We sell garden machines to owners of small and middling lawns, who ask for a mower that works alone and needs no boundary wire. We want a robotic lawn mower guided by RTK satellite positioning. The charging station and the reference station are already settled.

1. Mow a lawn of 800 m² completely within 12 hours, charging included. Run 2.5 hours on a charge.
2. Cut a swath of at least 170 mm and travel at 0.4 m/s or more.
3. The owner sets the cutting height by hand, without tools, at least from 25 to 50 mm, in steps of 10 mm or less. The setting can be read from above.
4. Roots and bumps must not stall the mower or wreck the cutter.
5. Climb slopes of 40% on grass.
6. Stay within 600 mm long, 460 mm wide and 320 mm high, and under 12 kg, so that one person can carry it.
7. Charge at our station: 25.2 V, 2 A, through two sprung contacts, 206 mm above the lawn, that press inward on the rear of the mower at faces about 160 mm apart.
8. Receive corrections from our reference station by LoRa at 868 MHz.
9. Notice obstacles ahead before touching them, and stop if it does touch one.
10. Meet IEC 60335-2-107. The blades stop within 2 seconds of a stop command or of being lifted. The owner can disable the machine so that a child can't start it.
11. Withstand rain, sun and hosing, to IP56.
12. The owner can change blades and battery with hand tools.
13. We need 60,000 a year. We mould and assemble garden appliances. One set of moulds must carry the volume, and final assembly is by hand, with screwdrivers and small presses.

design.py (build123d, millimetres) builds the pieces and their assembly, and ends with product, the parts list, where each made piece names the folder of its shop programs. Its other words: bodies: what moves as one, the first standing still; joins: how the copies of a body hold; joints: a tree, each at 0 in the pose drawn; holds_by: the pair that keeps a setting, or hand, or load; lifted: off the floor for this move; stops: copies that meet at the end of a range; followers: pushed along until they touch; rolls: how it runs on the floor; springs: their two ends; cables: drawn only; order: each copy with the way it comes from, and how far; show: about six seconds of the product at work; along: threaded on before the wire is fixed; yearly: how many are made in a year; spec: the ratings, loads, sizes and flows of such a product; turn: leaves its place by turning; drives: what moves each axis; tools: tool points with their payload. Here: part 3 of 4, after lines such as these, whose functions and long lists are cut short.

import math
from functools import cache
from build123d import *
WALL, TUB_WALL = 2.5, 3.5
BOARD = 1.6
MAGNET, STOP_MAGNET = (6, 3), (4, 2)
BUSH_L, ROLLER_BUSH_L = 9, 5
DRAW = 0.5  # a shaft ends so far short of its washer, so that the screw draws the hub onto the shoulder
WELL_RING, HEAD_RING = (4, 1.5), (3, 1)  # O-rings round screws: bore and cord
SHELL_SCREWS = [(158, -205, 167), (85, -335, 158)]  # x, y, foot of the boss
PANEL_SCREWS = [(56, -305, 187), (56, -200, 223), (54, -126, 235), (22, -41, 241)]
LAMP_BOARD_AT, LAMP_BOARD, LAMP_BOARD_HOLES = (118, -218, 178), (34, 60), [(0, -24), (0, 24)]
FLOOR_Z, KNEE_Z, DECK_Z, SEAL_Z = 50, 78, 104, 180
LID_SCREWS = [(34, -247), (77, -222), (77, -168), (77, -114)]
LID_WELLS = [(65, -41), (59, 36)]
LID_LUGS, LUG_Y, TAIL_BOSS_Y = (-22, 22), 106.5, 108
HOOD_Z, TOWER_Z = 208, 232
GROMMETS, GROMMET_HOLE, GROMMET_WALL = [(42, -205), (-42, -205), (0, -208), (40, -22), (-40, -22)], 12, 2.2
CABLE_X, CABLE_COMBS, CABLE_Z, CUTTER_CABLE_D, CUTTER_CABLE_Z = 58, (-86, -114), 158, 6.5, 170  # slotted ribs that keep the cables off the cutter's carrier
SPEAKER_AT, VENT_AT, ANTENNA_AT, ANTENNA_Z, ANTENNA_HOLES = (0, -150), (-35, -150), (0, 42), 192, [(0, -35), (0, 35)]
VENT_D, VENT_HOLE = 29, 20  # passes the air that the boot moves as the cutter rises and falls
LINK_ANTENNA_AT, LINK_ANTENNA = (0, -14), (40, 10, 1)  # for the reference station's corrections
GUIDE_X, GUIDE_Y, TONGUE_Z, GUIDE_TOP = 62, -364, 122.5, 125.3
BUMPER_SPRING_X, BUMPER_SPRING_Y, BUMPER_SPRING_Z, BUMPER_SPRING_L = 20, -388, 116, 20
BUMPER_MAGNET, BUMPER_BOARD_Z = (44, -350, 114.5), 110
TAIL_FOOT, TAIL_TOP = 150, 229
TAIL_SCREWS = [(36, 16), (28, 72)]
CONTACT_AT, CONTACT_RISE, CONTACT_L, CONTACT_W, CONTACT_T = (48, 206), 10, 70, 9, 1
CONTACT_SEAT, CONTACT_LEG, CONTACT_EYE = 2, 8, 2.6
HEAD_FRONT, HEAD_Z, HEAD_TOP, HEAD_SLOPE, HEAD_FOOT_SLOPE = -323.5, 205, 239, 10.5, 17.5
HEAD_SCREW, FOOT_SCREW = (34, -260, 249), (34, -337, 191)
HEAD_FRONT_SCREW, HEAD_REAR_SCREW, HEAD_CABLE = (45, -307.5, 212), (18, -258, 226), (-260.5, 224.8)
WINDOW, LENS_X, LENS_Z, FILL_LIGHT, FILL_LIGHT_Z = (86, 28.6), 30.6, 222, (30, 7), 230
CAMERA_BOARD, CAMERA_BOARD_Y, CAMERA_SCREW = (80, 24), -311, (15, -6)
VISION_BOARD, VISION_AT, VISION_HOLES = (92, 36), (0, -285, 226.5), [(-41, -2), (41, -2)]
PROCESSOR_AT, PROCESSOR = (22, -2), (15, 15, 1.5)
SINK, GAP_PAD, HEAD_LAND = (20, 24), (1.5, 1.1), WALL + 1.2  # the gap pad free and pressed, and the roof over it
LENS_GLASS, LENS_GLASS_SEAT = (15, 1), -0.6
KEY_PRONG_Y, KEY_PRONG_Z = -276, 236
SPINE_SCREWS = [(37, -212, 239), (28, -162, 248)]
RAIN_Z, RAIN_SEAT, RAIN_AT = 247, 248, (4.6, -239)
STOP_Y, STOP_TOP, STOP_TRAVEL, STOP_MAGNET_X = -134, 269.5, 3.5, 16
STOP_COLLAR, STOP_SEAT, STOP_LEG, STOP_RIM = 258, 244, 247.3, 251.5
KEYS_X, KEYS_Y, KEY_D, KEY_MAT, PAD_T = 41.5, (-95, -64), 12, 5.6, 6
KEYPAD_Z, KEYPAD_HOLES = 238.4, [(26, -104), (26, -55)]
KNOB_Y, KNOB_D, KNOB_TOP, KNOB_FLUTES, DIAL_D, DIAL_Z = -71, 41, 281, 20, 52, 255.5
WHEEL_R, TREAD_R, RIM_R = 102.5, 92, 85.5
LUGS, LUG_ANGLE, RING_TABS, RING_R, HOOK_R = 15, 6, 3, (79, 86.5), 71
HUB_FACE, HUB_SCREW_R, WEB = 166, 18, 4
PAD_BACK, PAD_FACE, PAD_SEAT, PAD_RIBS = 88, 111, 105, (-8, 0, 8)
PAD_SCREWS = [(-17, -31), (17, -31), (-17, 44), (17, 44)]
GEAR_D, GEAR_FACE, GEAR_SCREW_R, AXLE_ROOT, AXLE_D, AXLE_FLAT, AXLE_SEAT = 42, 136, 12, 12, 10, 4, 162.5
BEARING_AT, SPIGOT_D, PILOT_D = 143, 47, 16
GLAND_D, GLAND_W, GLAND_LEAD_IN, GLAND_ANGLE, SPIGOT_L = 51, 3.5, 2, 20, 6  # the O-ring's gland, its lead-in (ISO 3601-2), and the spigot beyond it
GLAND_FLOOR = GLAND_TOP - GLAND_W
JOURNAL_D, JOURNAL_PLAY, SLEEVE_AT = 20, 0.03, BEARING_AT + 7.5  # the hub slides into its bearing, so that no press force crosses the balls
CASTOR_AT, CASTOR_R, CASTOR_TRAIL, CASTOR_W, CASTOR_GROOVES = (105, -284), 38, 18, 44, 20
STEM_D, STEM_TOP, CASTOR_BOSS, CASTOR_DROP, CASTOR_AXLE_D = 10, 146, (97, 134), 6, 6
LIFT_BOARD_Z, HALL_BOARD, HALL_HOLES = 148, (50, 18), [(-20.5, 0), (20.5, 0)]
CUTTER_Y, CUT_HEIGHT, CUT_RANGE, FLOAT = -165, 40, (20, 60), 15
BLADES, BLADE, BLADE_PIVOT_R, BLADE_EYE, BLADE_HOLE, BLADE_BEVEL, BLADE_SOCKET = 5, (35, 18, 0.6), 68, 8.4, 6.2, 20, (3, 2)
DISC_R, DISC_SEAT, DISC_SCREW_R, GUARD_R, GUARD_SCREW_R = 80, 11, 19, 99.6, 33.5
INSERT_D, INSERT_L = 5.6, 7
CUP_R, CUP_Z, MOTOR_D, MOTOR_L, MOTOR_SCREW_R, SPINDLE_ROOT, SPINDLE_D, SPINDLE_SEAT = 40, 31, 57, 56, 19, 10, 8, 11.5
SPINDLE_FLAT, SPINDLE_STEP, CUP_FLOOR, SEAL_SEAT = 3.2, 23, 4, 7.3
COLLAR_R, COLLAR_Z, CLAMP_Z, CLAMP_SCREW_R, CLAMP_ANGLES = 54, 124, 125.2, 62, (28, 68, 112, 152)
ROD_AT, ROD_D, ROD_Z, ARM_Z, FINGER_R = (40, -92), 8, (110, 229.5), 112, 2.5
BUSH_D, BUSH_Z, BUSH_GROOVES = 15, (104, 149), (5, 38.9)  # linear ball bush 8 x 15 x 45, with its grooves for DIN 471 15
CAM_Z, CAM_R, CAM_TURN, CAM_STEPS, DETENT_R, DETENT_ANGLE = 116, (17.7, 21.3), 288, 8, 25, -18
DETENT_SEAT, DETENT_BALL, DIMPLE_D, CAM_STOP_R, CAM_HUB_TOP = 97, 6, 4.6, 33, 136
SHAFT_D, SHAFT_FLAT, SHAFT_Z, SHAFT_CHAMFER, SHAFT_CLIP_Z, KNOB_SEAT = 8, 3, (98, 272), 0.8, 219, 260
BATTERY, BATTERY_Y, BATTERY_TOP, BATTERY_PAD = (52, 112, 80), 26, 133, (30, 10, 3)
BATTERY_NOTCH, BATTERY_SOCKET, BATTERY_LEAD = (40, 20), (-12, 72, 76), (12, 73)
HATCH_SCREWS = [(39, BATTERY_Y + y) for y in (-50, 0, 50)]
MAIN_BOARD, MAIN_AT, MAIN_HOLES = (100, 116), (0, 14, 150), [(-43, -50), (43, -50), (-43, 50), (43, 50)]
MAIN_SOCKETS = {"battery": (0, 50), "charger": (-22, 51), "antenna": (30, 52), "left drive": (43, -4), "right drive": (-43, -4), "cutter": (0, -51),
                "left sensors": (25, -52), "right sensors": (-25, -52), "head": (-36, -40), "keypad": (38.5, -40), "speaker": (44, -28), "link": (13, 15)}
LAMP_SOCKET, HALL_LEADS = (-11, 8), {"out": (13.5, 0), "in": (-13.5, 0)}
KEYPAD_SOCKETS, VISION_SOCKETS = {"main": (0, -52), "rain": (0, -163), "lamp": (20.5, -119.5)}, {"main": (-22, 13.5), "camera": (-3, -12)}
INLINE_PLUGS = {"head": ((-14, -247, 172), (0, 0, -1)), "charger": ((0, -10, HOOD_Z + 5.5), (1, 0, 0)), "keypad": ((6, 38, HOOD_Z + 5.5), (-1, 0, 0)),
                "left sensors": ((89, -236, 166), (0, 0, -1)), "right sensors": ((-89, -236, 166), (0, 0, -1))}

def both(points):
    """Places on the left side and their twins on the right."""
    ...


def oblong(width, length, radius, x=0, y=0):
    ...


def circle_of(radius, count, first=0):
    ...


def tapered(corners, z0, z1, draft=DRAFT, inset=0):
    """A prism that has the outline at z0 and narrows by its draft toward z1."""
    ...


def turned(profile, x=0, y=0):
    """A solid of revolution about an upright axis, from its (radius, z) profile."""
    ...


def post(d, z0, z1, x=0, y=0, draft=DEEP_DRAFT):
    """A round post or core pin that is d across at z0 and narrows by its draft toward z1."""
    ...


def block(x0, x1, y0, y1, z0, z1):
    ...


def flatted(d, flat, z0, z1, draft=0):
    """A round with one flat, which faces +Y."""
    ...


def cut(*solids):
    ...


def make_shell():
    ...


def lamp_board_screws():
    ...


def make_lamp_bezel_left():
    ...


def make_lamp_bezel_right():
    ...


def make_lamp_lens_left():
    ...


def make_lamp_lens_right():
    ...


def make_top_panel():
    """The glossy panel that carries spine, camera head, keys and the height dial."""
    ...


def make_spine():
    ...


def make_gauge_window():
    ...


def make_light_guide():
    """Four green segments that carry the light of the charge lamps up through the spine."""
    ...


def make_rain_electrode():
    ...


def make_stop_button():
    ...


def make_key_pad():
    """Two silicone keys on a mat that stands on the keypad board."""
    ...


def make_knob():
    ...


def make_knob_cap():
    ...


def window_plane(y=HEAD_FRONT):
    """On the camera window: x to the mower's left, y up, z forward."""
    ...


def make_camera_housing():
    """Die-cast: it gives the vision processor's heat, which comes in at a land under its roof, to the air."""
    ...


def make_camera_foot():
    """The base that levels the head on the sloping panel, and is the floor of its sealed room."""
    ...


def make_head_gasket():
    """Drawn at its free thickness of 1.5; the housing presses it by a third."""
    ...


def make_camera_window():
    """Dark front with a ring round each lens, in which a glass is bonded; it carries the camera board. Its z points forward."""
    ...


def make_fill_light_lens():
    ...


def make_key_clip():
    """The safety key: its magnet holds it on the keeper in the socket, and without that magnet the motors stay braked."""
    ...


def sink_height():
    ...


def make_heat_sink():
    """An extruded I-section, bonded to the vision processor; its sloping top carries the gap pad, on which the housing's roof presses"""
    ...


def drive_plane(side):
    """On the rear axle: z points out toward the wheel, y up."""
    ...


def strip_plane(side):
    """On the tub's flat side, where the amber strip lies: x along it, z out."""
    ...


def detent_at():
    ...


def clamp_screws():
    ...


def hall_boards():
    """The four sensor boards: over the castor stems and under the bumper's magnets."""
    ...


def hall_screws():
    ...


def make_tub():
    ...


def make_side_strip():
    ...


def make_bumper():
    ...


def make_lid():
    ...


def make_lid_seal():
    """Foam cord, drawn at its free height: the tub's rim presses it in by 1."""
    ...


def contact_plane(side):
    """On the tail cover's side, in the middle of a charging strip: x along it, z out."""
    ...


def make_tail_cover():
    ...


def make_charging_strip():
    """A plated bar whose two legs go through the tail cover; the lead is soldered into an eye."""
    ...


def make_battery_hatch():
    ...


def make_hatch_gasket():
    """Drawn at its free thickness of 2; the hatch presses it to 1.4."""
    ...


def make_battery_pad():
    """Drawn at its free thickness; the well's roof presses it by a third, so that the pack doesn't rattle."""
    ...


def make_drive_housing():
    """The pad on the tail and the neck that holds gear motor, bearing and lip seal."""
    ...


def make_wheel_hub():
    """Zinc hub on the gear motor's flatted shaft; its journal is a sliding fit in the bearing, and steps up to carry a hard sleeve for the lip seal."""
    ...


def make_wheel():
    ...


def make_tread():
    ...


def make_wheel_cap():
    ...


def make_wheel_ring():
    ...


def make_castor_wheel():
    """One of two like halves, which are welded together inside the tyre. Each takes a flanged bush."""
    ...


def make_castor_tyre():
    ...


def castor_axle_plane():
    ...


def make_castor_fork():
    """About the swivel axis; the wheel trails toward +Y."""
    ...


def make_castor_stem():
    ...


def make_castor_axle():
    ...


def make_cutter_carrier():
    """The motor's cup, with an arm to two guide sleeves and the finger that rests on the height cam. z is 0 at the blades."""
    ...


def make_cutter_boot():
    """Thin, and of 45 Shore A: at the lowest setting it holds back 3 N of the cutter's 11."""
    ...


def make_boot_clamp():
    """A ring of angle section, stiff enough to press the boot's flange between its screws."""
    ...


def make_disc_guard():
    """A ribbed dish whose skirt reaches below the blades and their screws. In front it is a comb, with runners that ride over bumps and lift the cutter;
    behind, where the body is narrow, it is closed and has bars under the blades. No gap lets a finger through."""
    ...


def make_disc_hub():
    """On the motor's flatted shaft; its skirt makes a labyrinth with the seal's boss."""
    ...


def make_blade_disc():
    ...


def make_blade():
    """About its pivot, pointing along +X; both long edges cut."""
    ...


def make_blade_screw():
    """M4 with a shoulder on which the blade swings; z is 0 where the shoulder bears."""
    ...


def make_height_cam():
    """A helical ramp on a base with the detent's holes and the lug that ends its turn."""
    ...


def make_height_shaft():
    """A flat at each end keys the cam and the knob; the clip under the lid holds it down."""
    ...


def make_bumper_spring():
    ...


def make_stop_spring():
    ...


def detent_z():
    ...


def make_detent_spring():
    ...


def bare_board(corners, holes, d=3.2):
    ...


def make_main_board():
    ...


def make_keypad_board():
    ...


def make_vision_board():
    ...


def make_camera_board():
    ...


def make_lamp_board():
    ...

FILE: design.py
def make_hall_board():
    return bare_board(oblong(*HALL_BOARD, 2), HALL_HOLES)


# ---------------------------------------------------------------- bought parts

def round_part(profile):
    with BuildPart() as part:
        add(turned(profile))
    return part.part


def ring(bore, outside, low, high):
    return round_part([(bore / 2, low), (outside / 2, low), (outside / 2, high), (bore / 2, high)])


def pan_screw(d, length, head, high, point):
    """A cross-recessed pan head on z = 0, the shank toward -z; point is the length of a tapping screw's tip."""
    tip = [(d * 0.1, -length), (d / 2, point - length)] if point else [(d * 0.39, -length), (d / 2, d * 0.12 - length)]
    with BuildPart() as screw:
        add(turned([(0, -length), *tip, (d / 2, 0), (head / 2, 0), (head / 2, high * 0.5), (head * 0.32, high), (0, high)]))
        cut(block(-d * 0.45, d * 0.45, -d * 0.11, d * 0.11, high * 0.4, high), block(-d * 0.11, d * 0.11, -d * 0.45, d * 0.45, high * 0.4, high))
    return screw.part


def make_housing_screw():
    return pan_screw(3.5, 13, 6.6, 2.9, 2.8)


def make_trim_screw():
    return pan_screw(2.9, 9.5, 5.5, 2.4, 2.3)


def make_panel_screw():
    return pan_screw(2.9, 13, 5.5, 2.4, 2.3)


def make_camera_screw():
    return pan_screw(2.2, 6.5, 4.2, 1.8, 1.8)


def make_screw_m3():
    return pan_screw(3, 8, 5.6, 2.4, 0)


def make_screw_m4():
    return pan_screw(4, 10, 8, 3.1, 0)


def make_end_screw():
    return pan_screw(4, 8, 8, 3.1, 0)


def make_washer():
    return ring(4.3, 12, 0, 1)


def make_blade_insert():
    """Melted in from above, so that the blade's screw draws its head onto the boss. Its knurl, 6.3 across, is drawn at its root, as threads are drawn plain"""
    return round_part([(2, 0), (INSERT_D / 2, 0), (INSERT_D / 2, INSERT_L), (4, INSERT_L), (4, INSERT_L + 1), (2, INSERT_L + 1)])


def disc_magnet(d, high):
    return round_part([(0, 0), (d / 2, 0), (d / 2, high), (0, high)])


def make_magnet():
    return disc_magnet(*MAGNET)


def make_stop_magnet():
    return disc_magnet(*STOP_MAGNET)


def make_key_keeper():
    return ring(4.3, 9, -0.8, 0)


def make_detent_ball():
    with BuildPart() as ball:
        Sphere(DETENT_BALL / 2)
    return ball.part


def e_clip(groove, outside, thick):
    with BuildPart() as clip:
        with BuildSketch():
            Circle(outside / 2)
            Circle(groove / 2, mode=Mode.SUBTRACT)
            Polygon((-groove * 0.41, 0), (-groove * 0.45, -outside), (groove * 0.45, -outside), (groove * 0.41, 0), align=None, mode=Mode.SUBTRACT)
        extrude(amount=thick)
    return clip.part


def make_stem_clip():
    return e_clip(8, 16, 1)


def make_axle_clip():
    return e_clip(5, 11, 0.7)


def make_shaft_clip():
    return e_clip(7, 14, 0.9)


def flanged_bush(d, flange, length):
    """The flange stands on z = 0; the sleeve points to -z, and is oversize for its press fit."""
    bore, sleeve = d / 2 + 0.03, d / 2 + 1.04
    return round_part([(bore, -length), (sleeve - 0.3, -length), (sleeve, 0.5 - length), (sleeve, 0), (flange / 2, 0), (flange / 2, 1), (bore, 1)])


def make_castor_bush():
    return flanged_bush(STEM_D, 18, BUSH_L)


def make_roller_bush():
    return flanged_bush(CASTOR_AXLE_D, 12, ROLLER_BUSH_L)


def make_guide_bush():
    bore, r, length = ROD_D / 2 + 0.02, BUSH_D / 2, BUSH_Z[1] - BUSH_Z[0]
    grooves = [point for z in BUSH_GROOVES for point in ((r, z), (r - 0.35, z), (r - 0.35, z + 1.1), (r, z + 1.1))]
    return round_part([(bore, 0.45), (6.1, 0.45), (6.1, 0), (r - 0.3, 0), (r, 0.3), *grooves, (r, length - 0.3), (r - 0.3, length), (6.1, length), (6.1, length - 0.45), (bore, length - 0.45)])


def make_bush_circlip():
    """DIN 471 15 x 1, with its gap and lugs toward +Y."""
    inner = BUSH_D / 2 - 0.35
    with BuildPart() as circlip:
        with BuildSketch():
            with Locations((0, -0.4)):
                Circle(inner + 1.8)
            with Locations((0, inner)):
                Rectangle(10.1, 7.2)
            Circle(inner + 3.6, mode=Mode.INTERSECT)
            Circle(inner, mode=Mode.SUBTRACT)
            Rectangle(3.3, 30, align=(Align.CENTER, Align.MIN), mode=Mode.SUBTRACT)
            with Locations((-3.35, 8.4), (3.35, 8.4)):
                Circle(0.85, mode=Mode.SUBTRACT)
        extrude(amount=1)
    return circlip.part


def make_guide_rod():
    r, length = ROD_D / 2, ROD_Z[1] - ROD_Z[0]
    return round_part([(0, 0), (r - 0.5, 0), (r, 0.5), (r, length - 0.5), (r - 0.5, length), (0, length)])


def lip_seal(bore, outside, dust_lip=()):
    """The open side, against which the lip holds, is at z = 0."""
    r, rim = bore / 2, outside / 2
    return round_part([(r, 1.5), (r + 1.5, 0.8), (r + 2.2, 2), (r + 2, 5.5), (rim - 1.4, 5.5), (rim - 1.4, 0), (rim - 0.3, 0), (rim, 0.5), (rim, 7), (r + 0.6, 7), *dust_lip, (r + 0.6, 3)])


def make_wheel_seal():
    return lip_seal(20, 35, [(10, 6.8), (10, 6.4), (10.6, 5.8)])


def make_wear_sleeve():
    """Undersize for its press fit."""
    return ring(19.92, 20.56, 0, 8)


def make_spindle_seal():
    return lip_seal(SPINDLE_ROOT, 22)


def make_shaft_seal():
    return lip_seal(SHAFT_D, 22)


def o_ring(bore, cord):
    with BuildPart() as part:
        Torus((bore + cord) / 2, cord / 2)
    return part.part


def make_drive_o_ring():
    return o_ring(SPIGOT_D - 0.5, 2.5)


def make_well_o_ring():
    return o_ring(*WELL_RING)


def make_head_o_ring():
    return o_ring(*HEAD_RING)


def make_bearing_inner_ring():
    return ring(20, 23.8, 0, 7)


def make_bearing_outer_ring():
    return round_part([(11.95, 0.3), (14.2, 0.3), (14.2, 0), (16, 0), (16, 7), (14.2, 7), (14.2, 6.7), (11.95, 6.7)])


def make_gear_motor():
    """Planetary gearbox, brushless motor and Hall sensor cap; z is 0 at the mounting face."""
    r = GEAR_D / 2
    with BuildPart() as motor:
        add(turned([(0, -102), (r - 2, -102), (r - 1, -101), (r - 1, -94), (r, -94), (r, -47), (r - 1, -47), (r - 1, -45), (r, -45), (r, 0), (PILOT_D / 2, 0), (PILOT_D / 2, 2.5),
                    (AXLE_ROOT / 2 + 0.05, 2.5), (AXLE_ROOT / 2 + 0.05, -12), (0, -12)]))
        with PolarLocations(GEAR_SCREW_R, 4, 45):
            cut(post(3, 1, -7, draft=0))
    return motor.part


def flatted_shaft(root_d, d, flat, root, step, end):
    """An output shaft with a shoulder for its hub, a flat, and an M4 hole at its end."""
    way = math.copysign(1, end - step)
    with BuildPart() as shaft:
        add([post(root_d, root, step, draft=0), flatted(d, flat, step, end)])
        cut(post(4, end + way, end - way * 9, draft=0))
    return shaft.part


def make_gear_motor_shaft():
    return flatted_shaft(AXLE_ROOT, AXLE_D, AXLE_FLAT, -11.9, BEARING_AT - 0.5 - GEAR_FACE, AXLE_SEAT - DRAW - GEAR_FACE)


def make_cutter_motor():
    face, r = CUP_Z + CUP_FLOOR, MOTOR_D / 2
    with BuildPart() as motor:
        add(turned([(SPINDLE_ROOT / 2 + 0.05, face - 2.5), (8, face - 2.5), (8, face), (r, face), (r, face + 8), (r - 0.6, face + 8), (r - 0.6, face + MOTOR_L - 8), (r, face + MOTOR_L - 8), (r, face + MOTOR_L - 2), (r - 2, face + MOTOR_L),
                    (12, face + MOTOR_L), (11, face + MOTOR_L + 3), (0, face + MOTOR_L + 3), (0, face + 40), (SPINDLE_ROOT / 2 + 0.05, face + 40)]))
        with PolarLocations(MOTOR_SCREW_R, 4, 45):
            cut(post(4, face - 1, face + 9, draft=0))
    return motor.part


def make_cutter_spindle():
    return flatted_shaft(SPINDLE_ROOT, SPINDLE_D, SPINDLE_FLAT, CUP_Z + CUP_FLOOR + 39.9, SPINDLE_STEP, SPINDLE_SEAT + DRAW)


def make_battery():
    """Twelve 18650 cells, 6S2P, with protection board, in a plastic case. Its socket faces the hatch, in a notch that takes the lead."""
    (width, length, high), (x, y, z) = BATTERY, BATTERY_SOCKET
    with BuildPart() as pack:
        add(tapered(oblong(width, length, 5), 0, high, 0))
        cut(tapered(oblong(BATTERY_NOTCH[0], 2 * BATTERY_NOTCH[1], 2, 0, length / 2), -1, high + 1, 0))
        add(tapered(oblong(12, BATTERY_NOTCH[1], 1, x, y - BATTERY_Y - 2), z + high - BATTERY_TOP, high, 0))
    return pack.part


def make_antenna():
    """A stacked ceramic patch on its ground plane; z is 0 on top of the plane."""
    with BuildPart() as antenna:
        add([post(80, -1, 0, draft=0), tapered(oblong(45, 45, 3), 0, 5, 0), tapered(oblong(36, 36, 3), 5, 9, 0)])
        cut(*(post(3.2, -2, 1, x, y, 0) for x, y in ANTENNA_HOLES))
    return antenna.part


def make_link_antenna():
    with BuildPart() as antenna:
        Box(*LINK_ANTENNA, align=(Align.CENTER, Align.CENTER, Align.MAX))
    return antenna.part


def make_speaker():
    return round_part([(0, 0), (14, 0), (14, 5), (12.5, 5), (12.5, 4.4), (5, 3.2), (0, 3.8)])


def make_vent():
    return round_part([(0, 0), (VENT_D / 2, 0), (VENT_D / 2, 0.4), (0, 0.4)])


def make_grommet():
    """Drawn free: its waist is wider than the hole and shorter than the wall, and its sleeve grips the cable."""
    waist, low = GROMMET_HOLE / 2 + 0.25, -GROMMET_WALL
    return round_part([(1.8, low - 1.8), (7.2, low - 1.8), (8, low - 1), (8, low + 0.15), (waist, low + 0.15), (waist, -0.15), (8, -0.15), (8, 1), (7.2, 1.8), (3.6, 1.8), (2.6, 3.5), (1.8, 3.5)])


def make_inline_plug():
    half = [(1.75, 16), (2.8, 16), (3.9, 10), (3.9, 4), (4.5, 4)]
    return round_part([*((r, -z) for r, z in half), *reversed(half)])


def make_camera():
    """Image sensor, holder and lens; z is 0 on the board."""
    with BuildPart() as camera:
        add([tapered(oblong(14, 14, 1), 0, 4, 0), turned([(0, 4), (6, 4), (6, 11), (4.6, 11), (4.2, 10.2), (3, 10.9), (1.5, 11.3), (0, 11.4)])])
    return camera.part


def make_lens_glass():
    d, thick = LENS_GLASS
    return round_part([(0, 0), (d / 2, 0), (d / 2, thick), (0, thick)])


def make_gap_pad():
    """Drawn at its free thickness."""
    with BuildPart() as pad:
        Box(*SINK, GAP_PAD[0], align=(Align.CENTER, Align.CENTER, Align.MIN))
    return pad.part


def make_vision_processor():
    with BuildPart() as chip:
        Box(*PROCESSOR, align=(Align.CENTER, Align.CENTER, Align.MIN))
    return chip.part


# ---------------------------------------------------------------- the mower

SIDES = (1, -1)  # left, right
OVER = Rot(180, 0, 0)  # turns a screw to go in from below
DRIVES = [drive_plane(side).location for side in SIDES]
CASTORS = [Pos(x, y) for x, y in both([CASTOR_AT])]
CASTOR_AXLES = [at * castor_axle_plane().location for at in CASTORS]
CUTTER, KNOB, FRONT = Pos(0, CUTTER_Y, CUT_HEIGHT), Pos(0, KNOB_Y), window_plane().location
PIVOTS = [CUTTER * Rot(0, 0, 360 * k / BLADES) * Pos(BLADE_PIVOT_R, 0) for k in range(BLADES)]
DISC_UNDER, CAMERA_BACK = BLADE[2] + 0.3, window_plane(CAMERA_BOARD_Y + BOARD).location
PROCESSOR_ON = Pos(VISION_AT) * Pos(*PROCESSOR_AT, BOARD)


def from_above(places, lift=0):
    return [Pos(x, y, z + lift) for x, y, z in places]


def from_below(places, drop=0):
    return [Pos(x, y, z - drop) * OVER for x, y, z in places]


def in_seats(size, places, way):
    return from_above(places, way * size[1] * 0.375)


def level(places, z, x=0, y=0):
    return [(p[0] + x, p[1] + y, z) for p in places]


if __name__ == "__main__":
    housing_screw, trim_screw, panel_screw, camera_screw = make_housing_screw(), make_trim_screw(), make_panel_screw(), make_camera_screw()
    screw_m3, screw_m4, end_screw, washer, magnet, spindle_seal = make_screw_m3(), make_screw_m4(), make_end_screw(), make_washer(), make_magnet(), make_spindle_seal()
    side_strip, charging_strip, key_pad, rain_electrode, camera = make_side_strip(), make_charging_strip(), make_key_pad(), make_rain_electrode(), make_camera()
    drive_housing, gear_motor, gear_motor_shaft, drive_o_ring, wheel_seal = make_drive_housing(), make_gear_motor(), make_gear_motor_shaft(), make_drive_o_ring(), make_wheel_seal()
    inner_ring, outer_ring, wheel_hub, wheel, tread, wheel_cap, wheel_ring = make_bearing_inner_ring(), make_bearing_outer_ring(), make_wheel_hub(), make_wheel(), make_tread(), make_wheel_cap(), make_wheel_ring()
    castor_bush, castor_fork, castor_stem, stem_clip = make_castor_bush(), make_castor_fork(), make_castor_stem(), make_stem_clip()
    castor_wheel, castor_tyre, castor_axle, axle_clip = make_castor_wheel(), make_castor_tyre(), make_castor_axle(), make_axle_clip()
    guide_rod, guide_bush, blade, blade_screw, blade_insert = make_guide_rod(), make_guide_bush(), make_blade(), make_blade_screw(), make_blade_insert()
    hall_board, lamp_board, grommet, well_o_ring, head_o_ring, bumper_spring = make_hall_board(), make_lamp_board(), make_grommet(), make_well_o_ring(), make_head_o_ring(), make_bumper_spring()
    roller_bush, wear_sleeve, lens_glass = make_roller_bush(), make_wear_sleeve(), make_lens_glass()
    battery_pad, bush_circlip, stop_magnet, inline_plug = make_battery_pad(), make_bush_circlip(), make_stop_magnet(), make_inline_plug()
    assembly = Compound(children=[
        Location() * make_tub(),  # Tub-1
        *[strip_plane(side).location * side_strip for side in SIDES],  # Side strip
        Pos(0, BATTERY_Y, BATTERY_TOP - BATTERY[2]) * make_battery(),  # Battery-1
        *[Pos(0, BATTERY_Y + y, BATTERY_TOP) * battery_pad for y in (-40, 25)],  # Battery pad
        Pos(0, BATTERY_Y, FLOOR_Z - 1.4) * make_hatch_gasket(),  # Hatch gasket-1
        Location() * make_battery_hatch(),  # Battery hatch-1
        *[at * housing_screw for at in from_below(level(both(HATCH_SCREWS), FLOOR_Z - 3))],  # Hatch screw
        Pos(MAIN_AT) * make_main_board(),  # Main board-1
        *[at * trim_screw for at in from_above(level(MAIN_HOLES, MAIN_AT[2], *MAIN_AT[:2]), BOARD)],  # Main board screw
        *[at * hall_board for at in hall_boards()],  # Hall board
        *[at * trim_screw for at in from_above(hall_screws(), BOARD)],  # Hall board screw

        Location() * make_bumper(),  # Bumper-1
        *[at * magnet for at in from_above(both([BUMPER_MAGNET]))],  # Bumper magnet
        *[Location((x, BUMPER_SPRING_Y, BUMPER_SPRING_Z), (-90, 0, 0)) * bumper_spring for x in (BUMPER_SPRING_X, -BUMPER_SPRING_X)],  # Bumper spring
        *[Pos(x, y, GUIDE_TOP) * washer for x, y in both([(GUIDE_X, GUIDE_Y)])],  # Guide washer
        *[Pos(x, y, GUIDE_TOP + 1) * trim_screw for x, y in both([(GUIDE_X, GUIDE_Y)])],  # Guide screw

        *[at * drive_housing for at in DRIVES],  # Drive housing
        *[at * Pos(0, 0, GLAND_FLOOR + GLAND_W / 2) * drive_o_ring for at in DRIVES],  # Drive O-ring
        *[at * Pos(x, y, PAD_SEAT + WALL) * housing_screw for at in DRIVES for x, y in PAD_SCREWS],  # Drive screw
        *[at * Pos(0, 0, GEAR_FACE) * gear_motor for at in DRIVES],  # Gear motor
        *[at * Pos(0, 0, GEAR_FACE) * gear_motor_shaft for at in DRIVES],  # Gear motor shaft
        *[at * Pos(x, y, GEAR_FACE + 3) * screw_m3 for at in DRIVES for x, y in circle_of(GEAR_SCREW_R, 4, 45)],  # Gear motor screw
        *[at * Pos(0, 0, BEARING_AT) * outer_ring for at in DRIVES],  # Bearing outer ring
        *[at * Pos(0, 0, BEARING_AT) * inner_ring for at in DRIVES],  # Bearing inner ring
        *[at * Pos(0, 0, BEARING_AT + 7) * wheel_seal for at in DRIVES],  # Wheel seal
        *[at * wheel_hub for at in DRIVES],  # Wheel hub
        *[at * Pos(0, 0, SLEEVE_AT) * wear_sleeve for at in DRIVES],  # Wear sleeve
        *[at * Pos(0, 0, AXLE_SEAT) * washer for at in DRIVES],  # Hub washer
        *[at * Pos(0, 0, AXLE_SEAT + 1) * end_screw for at in DRIVES],  # Hub screw
        *[at * wheel for at in DRIVES],  # Wheel
        *[at * Rot(0, 0, LUG_ANGLE) * tread for at in DRIVES],  # Tread
        *[at * Pos(x, y, HUB_FACE + WEB) * screw_m4 for at in DRIVES for x, y in circle_of(HUB_SCREW_R, 3, 90)],  # Wheel screw
        *[at * wheel_cap for at in DRIVES],  # Wheel cap
        *[at * wheel_ring for at in DRIVES],  # Wheel ring

        *[at * end * castor_bush for at in CASTORS for end in (Pos(0, 0, CASTOR_BOSS[1]), Pos(0, 0, CASTOR_BOSS[0]) * OVER)],  # Castor bush
        *[at * castor_fork for at in CASTORS],  # Castor fork
        *[at * castor_stem for at in CASTORS],  # Castor stem
        *[at * Pos(0, 0, CASTOR_BOSS[1] + 1 + CASTOR_DROP) * stem_clip for at in CASTORS],  # Stem clip
        *[at * Pos(0, 0, STEM_TOP - 3) * magnet for at in CASTORS],  # Lift magnet
        *[at * half * castor_wheel for at in CASTOR_AXLES for half in (Location(), OVER)],  # Castor wheel
        *[at * half * Pos(0, 0, CASTOR_W / 2) * roller_bush for at in CASTOR_AXLES for half in (Location(), OVER)],  # Roller bush
        *[at * castor_tyre for at in CASTOR_AXLES],  # Castor tyre
        *[at * castor_axle for at in CASTOR_AXLES],  # Castor axle
        *[at * Pos(0, 0, CASTOR_W / 2 + 5.82) * axle_clip for at in CASTOR_AXLES],  # Axle clip

        *[Pos(x, y, ROD_Z[0]) * guide_rod for x, y in both([ROD_AT])],  # Guide rod
        Pos(*detent_at(), DETENT_SEAT) * make_detent_spring(),  # Detent spring-1
        Pos(*detent_at(), detent_z()) * make_detent_ball(),  # Detent ball-1
        KNOB * make_height_cam(),  # Height cam-1
        KNOB * make_height_shaft(),  # Height shaft-1
        KNOB * Pos(0, 0, SHAFT_CLIP_Z) * make_shaft_clip(),  # Shaft clip-1
        KNOB * make_knob(),  # Knob-1
        KNOB * Pos(0, 0, SHAFT_Z[1] + 2) * end_screw,  # Knob screw-1
        KNOB * make_knob_cap(),  # Knob cap-1

        Pos(0, CUTTER_Y) * make_cutter_boot(),  # Cutter boot-1
        Pos(0, CUTTER_Y, CLAMP_Z) * make_boot_clamp(),  # Boot clamp-1
        *[Pos(x, y + CUTTER_Y, CLAMP_Z + 3) * panel_screw for x, y in clamp_screws()],  # Clamp screw
        CUTTER * make_cutter_carrier(),  # Cutter carrier-1
        *[Pos(x, y, CUT_HEIGHT + BUSH_Z[0]) * guide_bush for x, y in both([ROD_AT])],  # Guide bush
        *[Pos(x, y, CUT_HEIGHT + BUSH_Z[0] + z + 0.05) * bush_circlip for z in BUSH_GROOVES for x, y in both([ROD_AT])],  # Bush circlip
        *[CUTTER * at * well_o_ring for at in in_seats(WELL_RING, level(circle_of(MOTOR_SCREW_R, 4, 45), CUP_Z + CUP_FLOOR), -1)],  # Motor O-ring
        CUTTER * make_cutter_motor(),  # Cutter motor-1
        CUTTER * make_cutter_spindle(),  # Cutter spindle-1
        *[CUTTER * at * screw_m4 for at in from_below(level(circle_of(MOTOR_SCREW_R, 4, 45), CUP_Z))],  # Cutter motor screw
        CUTTER * Pos(0, 0, CUP_Z - 7) * spindle_seal,  # Spindle seal-1
        CUTTER * make_disc_guard(),  # Disc guard-1
        *[CUTTER * at * housing_screw for at in from_below(level(circle_of(GUARD_SCREW_R, 4), CUP_Z - 3))],  # Guard screw
        CUTTER * make_disc_hub(),  # Disc hub-1
        CUTTER * Pos(0, 0, SPINDLE_SEAT - 1) * washer,  # Spindle washer-1
        CUTTER * Pos(0, 0, SPINDLE_SEAT - 1) * OVER * end_screw,  # Spindle screw-1
        CUTTER * make_blade_disc(),  # Blade disc-1
        *[CUTTER * at * screw_m3 for at in from_below(level(circle_of(DISC_SCREW_R, 3, 90), DISC_SEAT - 3))],  # Disc screw
        *[at * Pos(0, 0, DISC_UNDER) * blade_insert for at in PIVOTS],  # Blade insert
        *[at * blade for at in PIVOTS],  # Blade
        *[at * Pos(0, 0, DISC_UNDER) * blade_screw for at in PIVOTS],  # Blade screw

        Location() * make_lid(),  # Lid-1
        Location() * make_lid_seal(),  # Lid seal-1
        *[at * well_o_ring for at in in_seats(WELL_RING, level(both(LID_WELLS), SEAL_Z), 1)],  # Well O-ring
        *[at * housing_screw for at in from_above(level(both(LID_SCREWS + LID_WELLS) + [(x, LUG_Y) for x in LID_LUGS], SEAL_Z + 3))],  # Lid screw
        KNOB * Pos(0, 0, TOWER_Z - SEAL_SEAT + 7) * OVER * make_shaft_seal(),  # Shaft seal-1
        *[Pos(x, y, HOOD_Z) * grommet for x, y in GROMMETS],  # Grommet
        *[Plane(at, z_dir=way).location * inline_plug for at, way in INLINE_PLUGS.values()],  # Inline plug
        Pos(*SPEAKER_AT, HOOD_Z) * make_speaker(),  # Speaker-1
        Pos(*VENT_AT, HOOD_Z) * make_vent(),  # Vent-1
        Pos(*ANTENNA_AT, ANTENNA_Z) * make_antenna(),  # Antenna-1
        *[at * trim_screw for at in from_below(level(ANTENNA_HOLES, ANTENNA_Z - 1, *ANTENNA_AT))],  # Antenna screw
        Pos(*LINK_ANTENNA_AT, HOOD_Z - GROMMET_WALL) * make_link_antenna(),  # Link antenna-1

        Location() * make_shell(),  # Shell-1
        *[at * housing_screw for at in from_below([*both(SHELL_SCREWS), (0, TAIL_BOSS_Y, SEAL_Z - 7 + WALL)], WALL)],  # Shell screw
        Location() * make_lamp_bezel_left(),  # Left lamp bezel-1
        Location() * make_lamp_bezel_right(),  # Right lamp bezel-1
        Location() * make_lamp_lens_left(),  # Left lamp lens-1
        Location() * make_lamp_lens_right(),  # Right lamp lens-1
        *[Location(at, (0, 0, turn)) * lamp_board for at, turn in zip(both([LAMP_BOARD_AT]), (0, 180))],  # Lamp board
        *[at * trim_screw for at in from_below(both(lamp_board_screws()), BOARD)],  # Lamp board screw
        Location() * make_tail_cover(),  # Tail cover-1
        *[contact_plane(side).location * charging_strip for side in SIDES],  # Charging strip
        *[at * panel_screw for at in from_below(level(both(TAIL_SCREWS), TAIL_TOP), WALL)],  # Tail screw

        Location() * make_top_panel(),  # Top panel-1
        *[at * trim_screw for at in from_below(both(PANEL_SCREWS), WALL)],  # Panel screw
        *[Pos(x, sum(KEYS_Y) / 2, KEYPAD_Z + BOARD) * key_pad for x in (KEYS_X, -KEYS_X)],  # Key pad
        Pos(0, 0, KEYPAD_Z) * make_keypad_board(),  # Keypad board-1
        *[at * trim_screw for at in from_below(level(both(KEYPAD_HOLES), KEYPAD_Z))],  # Keypad screw
        Location() * make_light_guide(),  # Light guide-1
        Location() * make_spine(),  # Spine-1
        *[at * panel_screw for at in from_below(both(SPINE_SCREWS), PAD_T)],  # Spine screw
        Location() * make_gauge_window(),  # Gauge window-1
        *[Pos(x, y, RAIN_SEAT) * rain_electrode for x, y in both([RAIN_AT])],  # Rain electrode
        Location() * make_stop_button(),  # Stop button-1
        *[Pos(x, STOP_Y, STOP_LEG) * stop_magnet for x in (STOP_MAGNET_X, -STOP_MAGNET_X)],  # Stop magnet
        Pos(0, STOP_Y, STOP_SEAT) * make_stop_spring(),  # Stop spring-1

        Location() * make_camera_foot(),  # Camera foot-1
        *[at * trim_screw for at in from_above(both([FOOT_SCREW]))],  # Foot screw
        *[at * panel_screw for at in from_below(both([HEAD_REAR_SCREW]), PAD_T)],  # Rear foot screw
        Pos(VISION_AT) * make_vision_board(),  # Vision board-1
        PROCESSOR_ON * make_vision_processor(),  # Vision processor-1
        PROCESSOR_ON * Pos(0, 0, PROCESSOR[2]) * make_heat_sink(),  # Heat sink-1
        PROCESSOR_ON * Location((0, 0, PROCESSOR[2] + sink_height()), (HEAD_SLOPE, 0, 0)) * make_gap_pad(),  # Gap pad-1
        *[at * trim_screw for at in from_above(level(VISION_HOLES, VISION_AT[2], *VISION_AT[:2]), BOARD)],  # Vision board screw
        Pos(0, *HEAD_CABLE) * grommet,  # Head grommet-1
        Location((0, HEAD_FRONT, HEAD_Z), (HEAD_FOOT_SLOPE, 0, 0)) * make_head_gasket(),  # Head gasket-1
        *[at * head_o_ring for at in in_seats(HEAD_RING, both([(*HEAD_SCREW[:2], HEAD_SCREW[2] - WALL), HEAD_FRONT_SCREW]), -1)],  # Head O-ring
        Location() * make_camera_housing(),  # Camera housing-1
        *[at * panel_screw for at in from_above(both([HEAD_SCREW])) + from_below(both([HEAD_FRONT_SCREW]), PAD_T)],  # Head screw
        Pos(0, KEY_PRONG_Y, KEY_PRONG_Z) * make_key_keeper(),  # Key keeper-1
        FRONT * make_camera_window(),  # Camera window-1
        FRONT * Pos(0, FILL_LIGHT_Z - LENS_Z) * make_fill_light_lens(),  # Fill light lens-1
        *[FRONT * Pos(x, 0, LENS_GLASS_SEAT) * lens_glass for x in (LENS_X, -LENS_X)],  # Lens glass
        CAMERA_BACK * make_camera_board(),  # Camera board-1
        *[CAMERA_BACK * Pos(x, 0, BOARD) * camera for x in (LENS_X, -LENS_X)],  # Camera
        *[CAMERA_BACK * Pos(x, y) * OVER * camera_screw for x, y in both([CAMERA_SCREW])],  # Camera screw
        Location() * make_key_clip(),  # Key clip-1
        Pos(0, KEY_PRONG_Y, KEY_PRONG_Z) * magnet,  # Key magnet-1
    ])


WHITE, DARK, GREY, BLACK, GREEN = "#f1f1f0 plastic", "#424244 plastic", "#6d6e70 plastic", "#151517 plastic", "#1f7a30 plastic"
BOARD_GREEN = "#1c6b35 plastic"

UP, DOWN, AHEAD, ASTERN, LEFT, RIGHT = [0, 0, 1], [0, 0, -1], [0, -1, 0], [0, 1, 0], [1, 0, 0], [-1, 0, 0]
NAMES = {1: "left", 2: "right"}
GEAR_MOTOR = "brushless planetary gear motor 42 mm, 21.6 V 30 W, 100:1, 47 rpm, 3 N m, with Hall sensors"
CUTTER_MOTOR = "brushless motor 57 mm, 21.6 V 88 W 3000 rpm, with Hall sensors"
HALF_TURN, HALF_CUT = CAM_TURN / 2, (CUT_RANGE[1] - CUT_RANGE[0]) / 2


def made(name, material, finish, folder=None, **more):
    return {name: {"folder": folder or name.lower().replace(" ", "_"), "material": material, "finish": finish, **more}}


def bought(what, *names, **more):
    return {name: {"bought": what, **more} for name in names}


def tapped(d, pitch, places, z0, z1, male=False):
    return [{"male": male, "d": d, "pitch": pitch, "from": [x, y, z0], "to": [x, y, z1]} for x, y in places]


def copies(name, count, group=1):
    """The copies of a piece that belong to one group, such as a side."""
    return [f"{name}-{count * (group - 1) + k + 1}" for k in range(count)]


def put(what, way=None, travel=30):
    return {"put": [what] if isinstance(what, str) else what, **({"from": list(way), "travel": travel} if way else {})}


def group(name, steps, way, travel):
    return [{"group": name, "steps": steps}, put("@" + name, way, travel)]


def castor_steps(k):
    """The stem isn't pushed in: the fork is moulded round it"""
    inner, outer = copies("Castor wheel", 2, k)
    roller = [put(inner), put(f"Castor tyre-{k}", RIGHT, 50), put(outer, RIGHT), *map(put, copies("Roller bush", 2, k), (LEFT, RIGHT))]
    steps = [put(f"Castor fork-{k}"), put(f"Castor stem-{k}", UP), put(f"Lift magnet-{k}", UP), *group(f"{NAMES[k]} roller", roller, DOWN, 60), put(f"Castor axle-{k}", RIGHT, 65), put(f"Axle clip-{k}", ASTERN, 15)]
    return [*group(f"{NAMES[k]} castor", steps, DOWN, 110), put(f"Stem clip-{k}", ASTERN, 15)]


def drive_steps(k):
    out, inward = (LEFT, RIGHT) if k == 1 else (RIGHT, LEFT)
    steps = [put(f"Drive housing-{k}"), put(f"Drive O-ring-{k}", inward), put([f"Gear motor-{k}", f"Gear motor shaft-{k}"], inward, 80), put(copies("Gear motor screw", 4, k), out),
             put([f"Bearing outer ring-{k}", f"Bearing inner ring-{k}"], out), put(f"Wheel seal-{k}", out),
             *group(f"{NAMES[k]} hub", [put(f"Wheel hub-{k}"), put(f"Wear sleeve-{k}", inward)], out, 30), put(f"Hub washer-{k}", out), put(f"Hub screw-{k}", out)]
    return [*group(f"{NAMES[k]} drive", steps, out, 100), put(copies("Drive screw", 4, k), out)]


def wheel_steps(k):
    """The tread isn't pushed on: it is moulded onto the wheel"""
    out = LEFT if k == 1 else RIGHT
    return [*group(f"{NAMES[k]} tyred wheel", [put(f"Wheel-{k}"), put(f"Tread-{k}", out, 60)], out, 40), put(copies("Wheel screw", 3, k), out, 50),
            *group(f"{NAMES[k]} cap", [put(f"Wheel cap-{k}"), put(f"Wheel ring-{k}", out)], out, 50)]


def cover_steps():
    keypad = [put("Keypad board-1"), put("Light guide-1", UP)]
    spine = [put("Spine-1"), put("Gauge window-1", UP), put(copies("Rain electrode", 2), UP)]
    cameras = [put("Camera board-1"), put(copies("Camera", 2), AHEAD)]
    window = [put("Camera window-1"), put("Fill light lens-1", ASTERN), put(copies("Lens glass", 2), AHEAD), *group("cameras", cameras, ASTERN, 30), put(copies("Camera screw", 2), ASTERN)]
    vision = [put("Vision board-1"), put("Vision processor-1", UP), put("Heat sink-1", UP), put("Gap pad-1", UP)]
    # the flat cable is led out through the window's opening, and latched into the camera board before the window is bonded in
    head = [put("Camera foot-1"), put(["Head grommet-1", "Head gasket-1", *copies("Head O-ring", 4)], UP), *group("vision", vision, UP, 40),
            put(copies("Vision board screw", 2), UP), *group("head housing", [put("Camera housing-1"), put("Key keeper-1", UP)], UP, 60),
            put(copies("Head screw", 2), UP), put(copies("Head screw", 2, 2), DOWN), *group("window", window, AHEAD, 30)]
    panel = [put("Top panel-1"), put("Stop spring-1", UP),
             *group("button", [put("Stop button-1"), put(copies("Stop magnet", 2), DOWN)], UP, 40), *group("spine", spine, UP, 50), put(copies("Spine screw", 4), DOWN),
             *group("head", head, UP, 70), put(copies("Foot screw", 2), UP), put(copies("Rear foot screw", 2), DOWN)]
    tail = [put("Tail cover-1"), *(put(f"Charging strip-{k}", contact_plane(side).z_dir) for k, side in zip(NAMES, SIDES))]
    return [put("Shell-1"), put(["Left lamp bezel-1", "Right lamp bezel-1"], UP), put(["Left lamp lens-1", "Right lamp lens-1"], UP), put(copies("Lamp board", 2), DOWN, 80), put(copies("Lamp board screw", 4), DOWN),
            *group("panel", panel, UP, 80), put(copies("Panel screw", 8), DOWN), put(copies("Key pad", 2), DOWN), *group("keypad", keypad, DOWN, 50), put(copies("Keypad screw", 4), DOWN),
            *group("tail", tail, DOWN, 100), put(copies("Tail screw", 4), DOWN, 90)]


def assembly_order():
    carrier = [put("Cutter carrier-1"), put(copies("Guide bush", 2), UP, 50), put(copies("Bush circlip", 2), DOWN), put(copies("Bush circlip", 2, 2), UP), put(copies("Motor O-ring", 4), UP, 100),
               put(["Cutter motor-1", "Cutter spindle-1"], UP, 110), put(copies("Cutter motor screw", 4), DOWN), put("Spindle seal-1", DOWN)]
    lid = [put("Lid-1"), put("Lid seal-1", DOWN), put("Link antenna-1", DOWN, 40), put([*copies("Grommet", len(GROMMETS)), "Speaker-1", "Vent-1"], UP), put("Antenna-1", DOWN, 40), put(copies("Antenna screw", 2), DOWN),
           put(copies("Well O-ring", 4), DOWN)]
    disc = [put("Blade disc-1"), put(copies("Blade insert", BLADES), UP)]
    blades = [{"put": [blade], "path": [[0, 0, -1], [x, y, 0], [0, 0, -30]]} for blade, (x, y) in zip(copies("Blade", BLADES), circle_of(-15, BLADES))]  # slid in over the finger bars
    return [put("Tub-1"), *(put(f"Side strip-{k}", strip_plane(side).z_dir) for k, side in zip(NAMES, SIDES)),
            put(["Castor bush-1", "Castor bush-3"], UP), put(["Castor bush-2", "Castor bush-4"], DOWN, 60), *castor_steps(1), *castor_steps(2),
            put(copies("Hall board", 4), UP), put(copies("Hall board screw", 8), UP), put(copies("Bumper spring", 2), UP),
            *group("bumper", [put("Bumper-1"), put(copies("Bumper magnet", 2), DOWN)], UP, 70), put(copies("Guide washer", 2), UP), put(copies("Guide screw", 2), UP),
            *drive_steps(1), *drive_steps(2), put(copies("Guide rod", 2), UP, 80), put("Detent spring-1", UP, 90), put("Detent ball-1", UP, 80), put("Height cam-1", UP, 80),
            *group("shaft", [put("Height shaft-1"), put("Shaft clip-1", ASTERN, 15)], UP, 80), put("Cutter boot-1", UP, 120), put("Boot clamp-1", UP, 70), put(copies("Clamp screw", 8), UP, 70),
            *group("carrier", carrier, UP, 150), put("Main board-1", UP, 50), put(copies("Main board screw", 4), UP, 50),
            *group("lid", lid, UP, 110), put(copies("Lid screw", 14), UP, 50), put("Shaft seal-1", UP, 60), put(copies("Inline plug", len(INLINE_PLUGS)), UP, 60),
            *group("cover", cover_steps(), UP, 170), put(copies("Shell screw", 5), DOWN, 130), put("Knob-1", UP), put("Knob screw-1", UP), put("Knob cap-1", UP),
            put("Disc guard-1", DOWN, 50), put(copies("Guard screw", 4), DOWN, 50), put("Disc hub-1", DOWN, 40), put("Spindle washer-1", DOWN), put("Spindle screw-1", DOWN),
            *group("disc", disc, DOWN, 30), put(copies("Disc screw", 3), DOWN), *blades, put(copies("Blade screw", BLADES), DOWN), *wheel_steps(1), *wheel_steps(2),
            *group("pack", [put("Battery-1"), put(copies("Battery pad", 2), UP)], DOWN, 95), *group("hatch", [put("Battery hatch-1"), put("Hatch gasket-1", UP)], DOWN, 30), put(copies("Hatch screw", 6), DOWN),
            *group("key", [put("Key clip-1"), put("Key magnet-1", DOWN)], UP, 30)]


def cable(d, *stations, finish="black rubber"):
    """stations: a place and the way the cable runs there, with the body that carries it if that isn't the frame."""
    return {"d": d, "finish": finish, "through": [[body[0] if body else "frame", list(at), list(way)] for at, way, *body in stations]}


def socket(name, high=8):
    x, y = MAIN_SOCKETS[name]
    return (MAIN_AT[0] + x, MAIN_AT[1] + y, MAIN_AT[2] + BOARD + high), UP


def combs(s, high):
    return [((s * CABLE_X, y, CABLE_Z + high), AHEAD) for y in CABLE_COMBS]


def through_lid(grommet):
    return [((*grommet, HOOD_Z + z), UP) for z in (-6, 4)]


def plug_end(name, way):
    """The two stations of a cable in one half of an inline plug: -1 runs into it, 1 out of it."""
    at, axis = map(Vector, INLINE_PLUGS[name])
    return [(tuple(at + axis * along_it), tuple(axis)) for along_it in sorted((way, 17 * way))]


def side_cables(k, s):
    """Wheel motor, lift and bumper sensors, lamp and rain electrode of one side. The sensors' leads stay on the tub, the lamp's and the electrode's in the cover."""
    def via(*stations):
        return [((s * x, y, z), (s * u, v, w)) for (x, y, z), (u, v, w) in stations]
    def lead(board, name):
        return tuple((hall_boards()[board] * Pos(*HALL_LEADS[name], BOARD)).position)
    sensors, (lamp_x, lamp_y) = f"{NAMES[k]} sensors", KEYPAD_SOCKETS["lamp"]
    lamp = (s * (LAMP_BOARD_AT[0] + LAMP_SOCKET[0]), LAMP_BOARD_AT[1] + s * LAMP_SOCKET[1], LAMP_BOARD_AT[2] + BOARD + 5)
    return [cable(4, socket(f"{NAMES[k]} drive"), *via(((61, 8, 181), (1, -0.3, 0.1)), ((77, 0, 172), (0.4, -0.4, -1)), ((52, -3, 140), (-1, 0.2, -0.3)), ((40, 0, WHEEL_R + GEAR_D / 2 - 1), DOWN))),
            cable(3.5, socket(sensors), *via(((38, -43, 176), (1, -0.5, 0.2)), ((57, -64, 162), (0.2, -1, -0.4))), *combs(s, 0), *via(((58, -165, 157), AHEAD), ((47, -198, 180), (-0.5, -0.7, 1))), *through_lid(GROMMETS[k - 1]),
                  *via(((48, -216, 225), (0.6, -1, 0.1)), ((72, -232, 210), (1, -0.3, -0.7))), *plug_end(sensors, -1)),
            cable(3.5, *plug_end(sensors, 1), *via(((98, -240, 132), (1, -0.4, -0.5)), ((124, -252, 132), (1, -0.6, 0.5)), ((137, -261, 153), (0.1, -0.3, 1)), ((130, -273, 168), (-0.7, -0.8, 0))), (lead(k - 1, "out"), DOWN)),
            cable(3, (lead(k + 1, "out"), UP), *via(((47, -328, 128), (0.4, 1, 1)), ((64, -298, 150), (0.7, 1, 1)), ((83, -286, 166), (1, 0.2, 0))), (lead(k - 1, "in"), DOWN)),
            cable(2.5, *via(((lamp_x + 2, lamp_y, KEYPAD_Z + BOARD + 2.5), LEFT), ((37, -128, 241), (0.5, -1, -0.3)), ((50, -158, 226), (0.6, -1, -0.4)), ((90, -196, 207), (1, -1, -0.4))), (lamp, DOWN)),
            cable(1, *via(((*RAIN_AT, RAIN_SEAT - 8), DOWN), ((6, -233, 233), ASTERN), ((11, -218, 245), (0, 1, 0.4)), ((10, -172, 251), ASTERN), ((0.6, KEYPAD_SOCKETS["rain"][1], KEYPAD_Z + BOARD + 5), DOWN)))]


def battery_lead(d, aside, colour):
    """One of the pack's three leads, which lie side by side."""
    (x, y, z), (hole_x, hole_y), (plug, _) = BATTERY_SOCKET, BATTERY_LEAD, socket("battery", 12)
    return cable(d, ((x, y + aside, z), DOWN), ((1, y + aside, 61), LEFT), ((14, hole_y + aside, 76), UP), ((hole_x, hole_y + aside, BATTERY_TOP - 12), UP), ((hole_x + aside, 80, 147), (0, 0.6, 1)),
                 ((9 + aside, 88, 171), UP), ((4 + aside, 76, 184), (-0.3, -1, 0)), ((aside, plug[1], plug[2] + 8), DOWN), ((aside, *plug[1:]), DOWN), finish=colour)


def charging_lead(s):
    """One core, from the main board to the inline plug and from there to its strip. Up to the plug both cores share a round sheath, on which the grommet seals"""
    (x, y, z), (hole_x, hole_y), core, colour = INLINE_PLUGS["charger"][0], GROMMETS[4], s * 0.9, "red rubber" if s > 0 else "black rubber"
    eye = contact_plane(s).from_local_coords((-s * (CONTACT_L / 2 - CONTACT_T), 0, CONTACT_EYE - CONTACT_LEG))
    tail = [((34, -5, z), (1, 0.6, 0)), ((56, 14, 216), (1, 0.8, 0))] if s > 0 else [((26, 0, 214), ASTERN), ((10, 11, 213), RIGHT), ((-54, 16, 221), (-1, 0.4, 0))]
    return [cable(1.8, ((MAIN_SOCKETS["charger"][0] + s * 2, *socket("charger")[0][1:]), UP), ((core - 26, 50, 176), AHEAD), ((core - 38, 0, 184), (-0.2, -1, 0.2)), *through_lid((hole_x + core, hole_y)),
                  ((core - 45, -15, 224), (-0.5, 1, 0.3)), ((core - 54, 6, 214), ASTERN), ((-41, 18 - core, 213), LEFT), ((-30 - core, 3, 213), AHEAD), ((x - 17, y - core, z), LEFT), ((x - 1, y - core, z), LEFT), finish=colour),
            cable(1.8, ((x + 1, y - core, z), LEFT), ((x + 17, y - core, z), LEFT), *tail, ((s * 74, 25, 203), (s, -0.2, -0.4)), (eye, (s * 0.25, -1, -0.15)), finish=colour)]


def middle_cables():
    vision = {name: (VISION_AT[0] + x, VISION_AT[1] + y, VISION_AT[2] + BOARD + 2) for name, (x, y) in VISION_SOCKETS.items()}
    (head_y, head_z), ribbon_x = HEAD_CABLE, vision["camera"][0]
    keypad_z, motor_top = KEYPAD_Z + BOARD + 2.5, CUT_HEIGHT + CUP_Z + CUP_FLOOR + MOTOR_L
    return [battery_lead(3.6, 3.6, "red rubber"), battery_lead(3.6, -3.6, "black rubber"), battery_lead(2.2, 0, "grey rubber"),
            cable(CUTTER_CABLE_D, socket("cutter", 12), socket("cutter", 20), ((-22, -42, 194), (-1, -0.3, 0)), ((-51, -60, 183), (-0.6, -1, -0.6)), *combs(-1, CUTTER_CABLE_Z - CABLE_Z), ((-54, -148, 181), (0.2, -1, 0.5)),
                  ((-30, -181, 196), (1, -0.4, 0.1)), ((12, -180, 168), DOWN, "carrier"), ((12, -180, motor_top), DOWN, "carrier")),
            cable(3.5, socket("head"), ((-47, -36, 177), (-1, -0.9, 0.2)), ((-58, -64, 168), (0, -1, -0.4)), *combs(-1, 5), ((-58, -180, 166), AHEAD), ((-42, -220, 170), (1, -0.4, 0.4)), ((-13, -214, 185), (1, 0.3, 0.4)), *through_lid(GROMMETS[2]),
                  ((-6, -222, 229), (-0.4, -1, 0.1)), ((-13, -243, 208), (-0.1, -0.5, -1)), *plug_end("head", -1)),
            cable(3.5, *plug_end("head", 1), ((-5, -264, 135), (0.5, -1, 0)), ((6, -281, 154), UP),
                  ((1, -264, 196), (0, 0.4, 1)), ((0, head_y, head_z - 6), UP), ((0, head_y, head_z + 4), UP), ((-7, -262, 239), (-1, -0.2, 0.3)), (vision["main"], (-0.3, -1, -0.6))),
            cable(3.5, socket("keypad"), ((28, -2, 184), (-1, 0.5, 0.2)), ((2, -14, 182), (0, -1, -0.2)), ((27, -36, 181), (1, 0.3, 0.3)), *through_lid(GROMMETS[3]), ((42, -9, 223), (0.1, 1, 0)), ((43, 20, 218), (-0.1, 1, -0.2)),
                  *plug_end("keypad", -1)),
            cable(3.5, *plug_end("keypad", 1), ((-25, 24, 220), (0, -1, 0.3)), ((-14, -4, 223), (0.5, -1, 0.2)), ((0, -26, 235), (0.1, -1, 0.6)), ((0, -42, keypad_z), AHEAD), ((0, KEYPAD_SOCKETS["main"][1] + 3, keypad_z), AHEAD)),
            cable(1.6, socket("speaker"), ((54, -30, 172), (0.3, -1, 0)), *combs(1, 8), ((55, -134, 180), (-0.3, -1, 1)), ((38, -148, 197), RIGHT), ((9, -150, 198), RIGHT), ((*SPEAKER_AT, HOOD_Z), UP)),
            cable(1.4, socket("antenna", 2), ((38, 56, 168), (0.3, -1, 0.3)), ((24, 26, 172), RIGHT), ((-6, 40, 174), (-0.3, 1, 0)), ((2, 56, 180), (1, 0, 0.4)), ((ANTENNA_AT[0] + 10, ANTENNA_AT[1] + 6, ANTENNA_Z - 1), UP)),
            cable(1.2, socket("link", 2.5), ((0, 18, 166), (-1, -0.3, 0.2)), ((-24, 4, 176), (0, -1, 0.6)), ((-16, -12, 194), (0.2, -0.3, 1)), ((-15, LINK_ANTENNA_AT[1], HOOD_Z - GROMMET_WALL - LINK_ANTENNA[2]), UP)),
            # a flat cable of twenty cores, drawn by its thickness, with a loop that lets the window stand 30 ahead of its seat
            cable(0.3, ((ribbon_x, -301.5, 229), AHEAD), ((ribbon_x, -304.5, 232), UP), ((ribbon_x, -299, 235), ASTERN), ((ribbon_x, -289, 235), ASTERN), ((ribbon_x, -287, 237), UP), ((ribbon_x, -290, 239), AHEAD),
                  ((ribbon_x, -303, 238.3), (0, -1, -0.2)), ((ribbon_x, CAMERA_BOARD_Y + BOARD + 0.9, 233), DOWN), ((ribbon_x, CAMERA_BOARD_Y + BOARD + 0.9, 227), DOWN), finish="#c98a2b plastic")]


product = {
    "name": "RTK robotic lawn mower",
    "yearly": 60000,
    "pieces": {
        **made("Shell", "ASA", WHITE), **made("Tub", "PP-GF30", DARK), **made("Bumper", "ASA", DARK), **made("Lid", "PC-ABS", DARK), **made("Lid seal", "foam", "black rubber"),
        **made("Tail cover", "ASA", DARK), **made("Charging strip", "brass C260", "nickel"), **made("Side strip", "PC", "#ecd912 plastic", set=True),
        **made("Battery hatch", "PC-ABS", DARK), **made("Hatch gasket", "foam", "black rubber"), **made("Battery pad", "foam", "black rubber"), **made("Head gasket", "foam", "black rubber"),
        **made("Left lamp bezel", "ASA", GREY), **made("Right lamp bezel", "ASA", GREY), **made("Left lamp lens", "PC", GREEN), **made("Right lamp lens", "PC", GREEN),
        **made("Top panel", "PC-ABS", BLACK), **made("Spine", "ASA", DARK), **made("Gauge window", "PC", BLACK), **made("Light guide", "PC", "#2fc24a plastic"),
        **made("Rain electrode", "stainless steel 304", "stainless steel"), **made("Stop button", "ASA", "#d8383c plastic"), **made("Key pad", "silicone", "#58595b rubber"),
        **made("Knob", "ASA", DARK), **made("Knob cap", "ASA", GREY), **made("Key clip", "ASA", DARK),
        **made("Camera foot", "ASA", GREY), **made("Camera housing", "aluminium A380", "#555658 paint"), **made("Camera window", "PC", BLACK), **made("Fill light lens", "PC", "#dcdcdc plastic"),
        **made("Heat sink", "aluminium 6063-T6", "aluminium"),
        **made("Drive housing", "aluminium A380", "#424244 paint"), **made("Wheel hub", "zinc", "nickel", threads=tapped(4, 0.7, circle_of(HUB_SCREW_R, 3, 90), HUB_FACE, HUB_FACE - 7)),
        **made("Wheel", "PP-GF30", DARK), **made("Tread", "TPE", "#424244 rubber"), **made("Wheel cap", "ASA", DARK), **made("Wheel ring", "ASA", WHITE),
        **made("Castor fork", "PA6-GF30", BLACK), **made("Castor wheel", "PP-GF30", BLACK), **made("Castor tyre", "TPE", "#1a1a1c rubber"),
        **made("Castor stem", "stainless steel 304", "stainless steel"), **made("Castor axle", "stainless steel 304", "stainless steel"),
        **made("Cutter carrier", "PA6-GF30", BLACK), **made("Cutter boot", "rubber EPDM", "black rubber"), **made("Boot clamp", "PA6-GF30", BLACK), **made("Disc guard", "PP-GF30", BLACK),
        **made("Disc hub", "zinc", "nickel", threads=tapped(3, 0.5, circle_of(DISC_SCREW_R, 3, 90), DISC_SEAT, DISC_SEAT + 7)), **made("Blade disc", "PA6-GF30", BLACK),
        **made("Blade", "stainless steel 420", "stainless steel"), **made("Blade screw", "stainless steel 304", "stainless steel", threads=tapped(4, 0.7, [(0, 0)], 1.4, 6, True)),
        **made("Height cam", "acetal (POM)", "#e6e4dc plastic"), **made("Height shaft", "stainless steel 303", "stainless steel", threads=tapped(4, 0.7, [(0, 0)], SHAFT_Z[1], SHAFT_Z[1] - 8)),
        **made("Bumper spring", "stainless steel 304", "stainless steel"), **made("Stop spring", "stainless steel 304", "stainless steel"), **made("Detent spring", "spring steel", "steel"),
        **made("Main board", "FR4", BOARD_GREEN), **made("Keypad board", "FR4", BOARD_GREEN), **made("Vision board", "FR4", BOARD_GREEN),
        **made("Camera board", "FR4", BLACK), **made("Lamp board", "FR4", WHITE), **made("Hall board", "FR4", BOARD_GREEN),

        # the motors are ordered with the maker's own shaft ends and flanges: pilot 16, with four M3 on 24 for the wheels and four M4 on 38 for the cutter
        **bought(GEAR_MOTOR, "Gear motor", grams=760, material="steel", finish="steel", threads=tapped(3, 0.5, circle_of(GEAR_SCREW_R, 4, 45), 0, -7)),
        **bought(GEAR_MOTOR, "Gear motor shaft", grams=25, material="steel", finish="steel", threads=tapped(4, 0.7, [(0, 0)], AXLE_SEAT - DRAW - GEAR_FACE, AXLE_SEAT - DRAW - GEAR_FACE - 9)),
        **bought(CUTTER_MOTOR, "Cutter motor", grams=520, material="steel", finish="black paint", threads=tapped(4, 0.7, circle_of(MOTOR_SCREW_R, 4, 45), CUP_Z + CUP_FLOOR, CUP_Z + CUP_FLOOR + 9)),
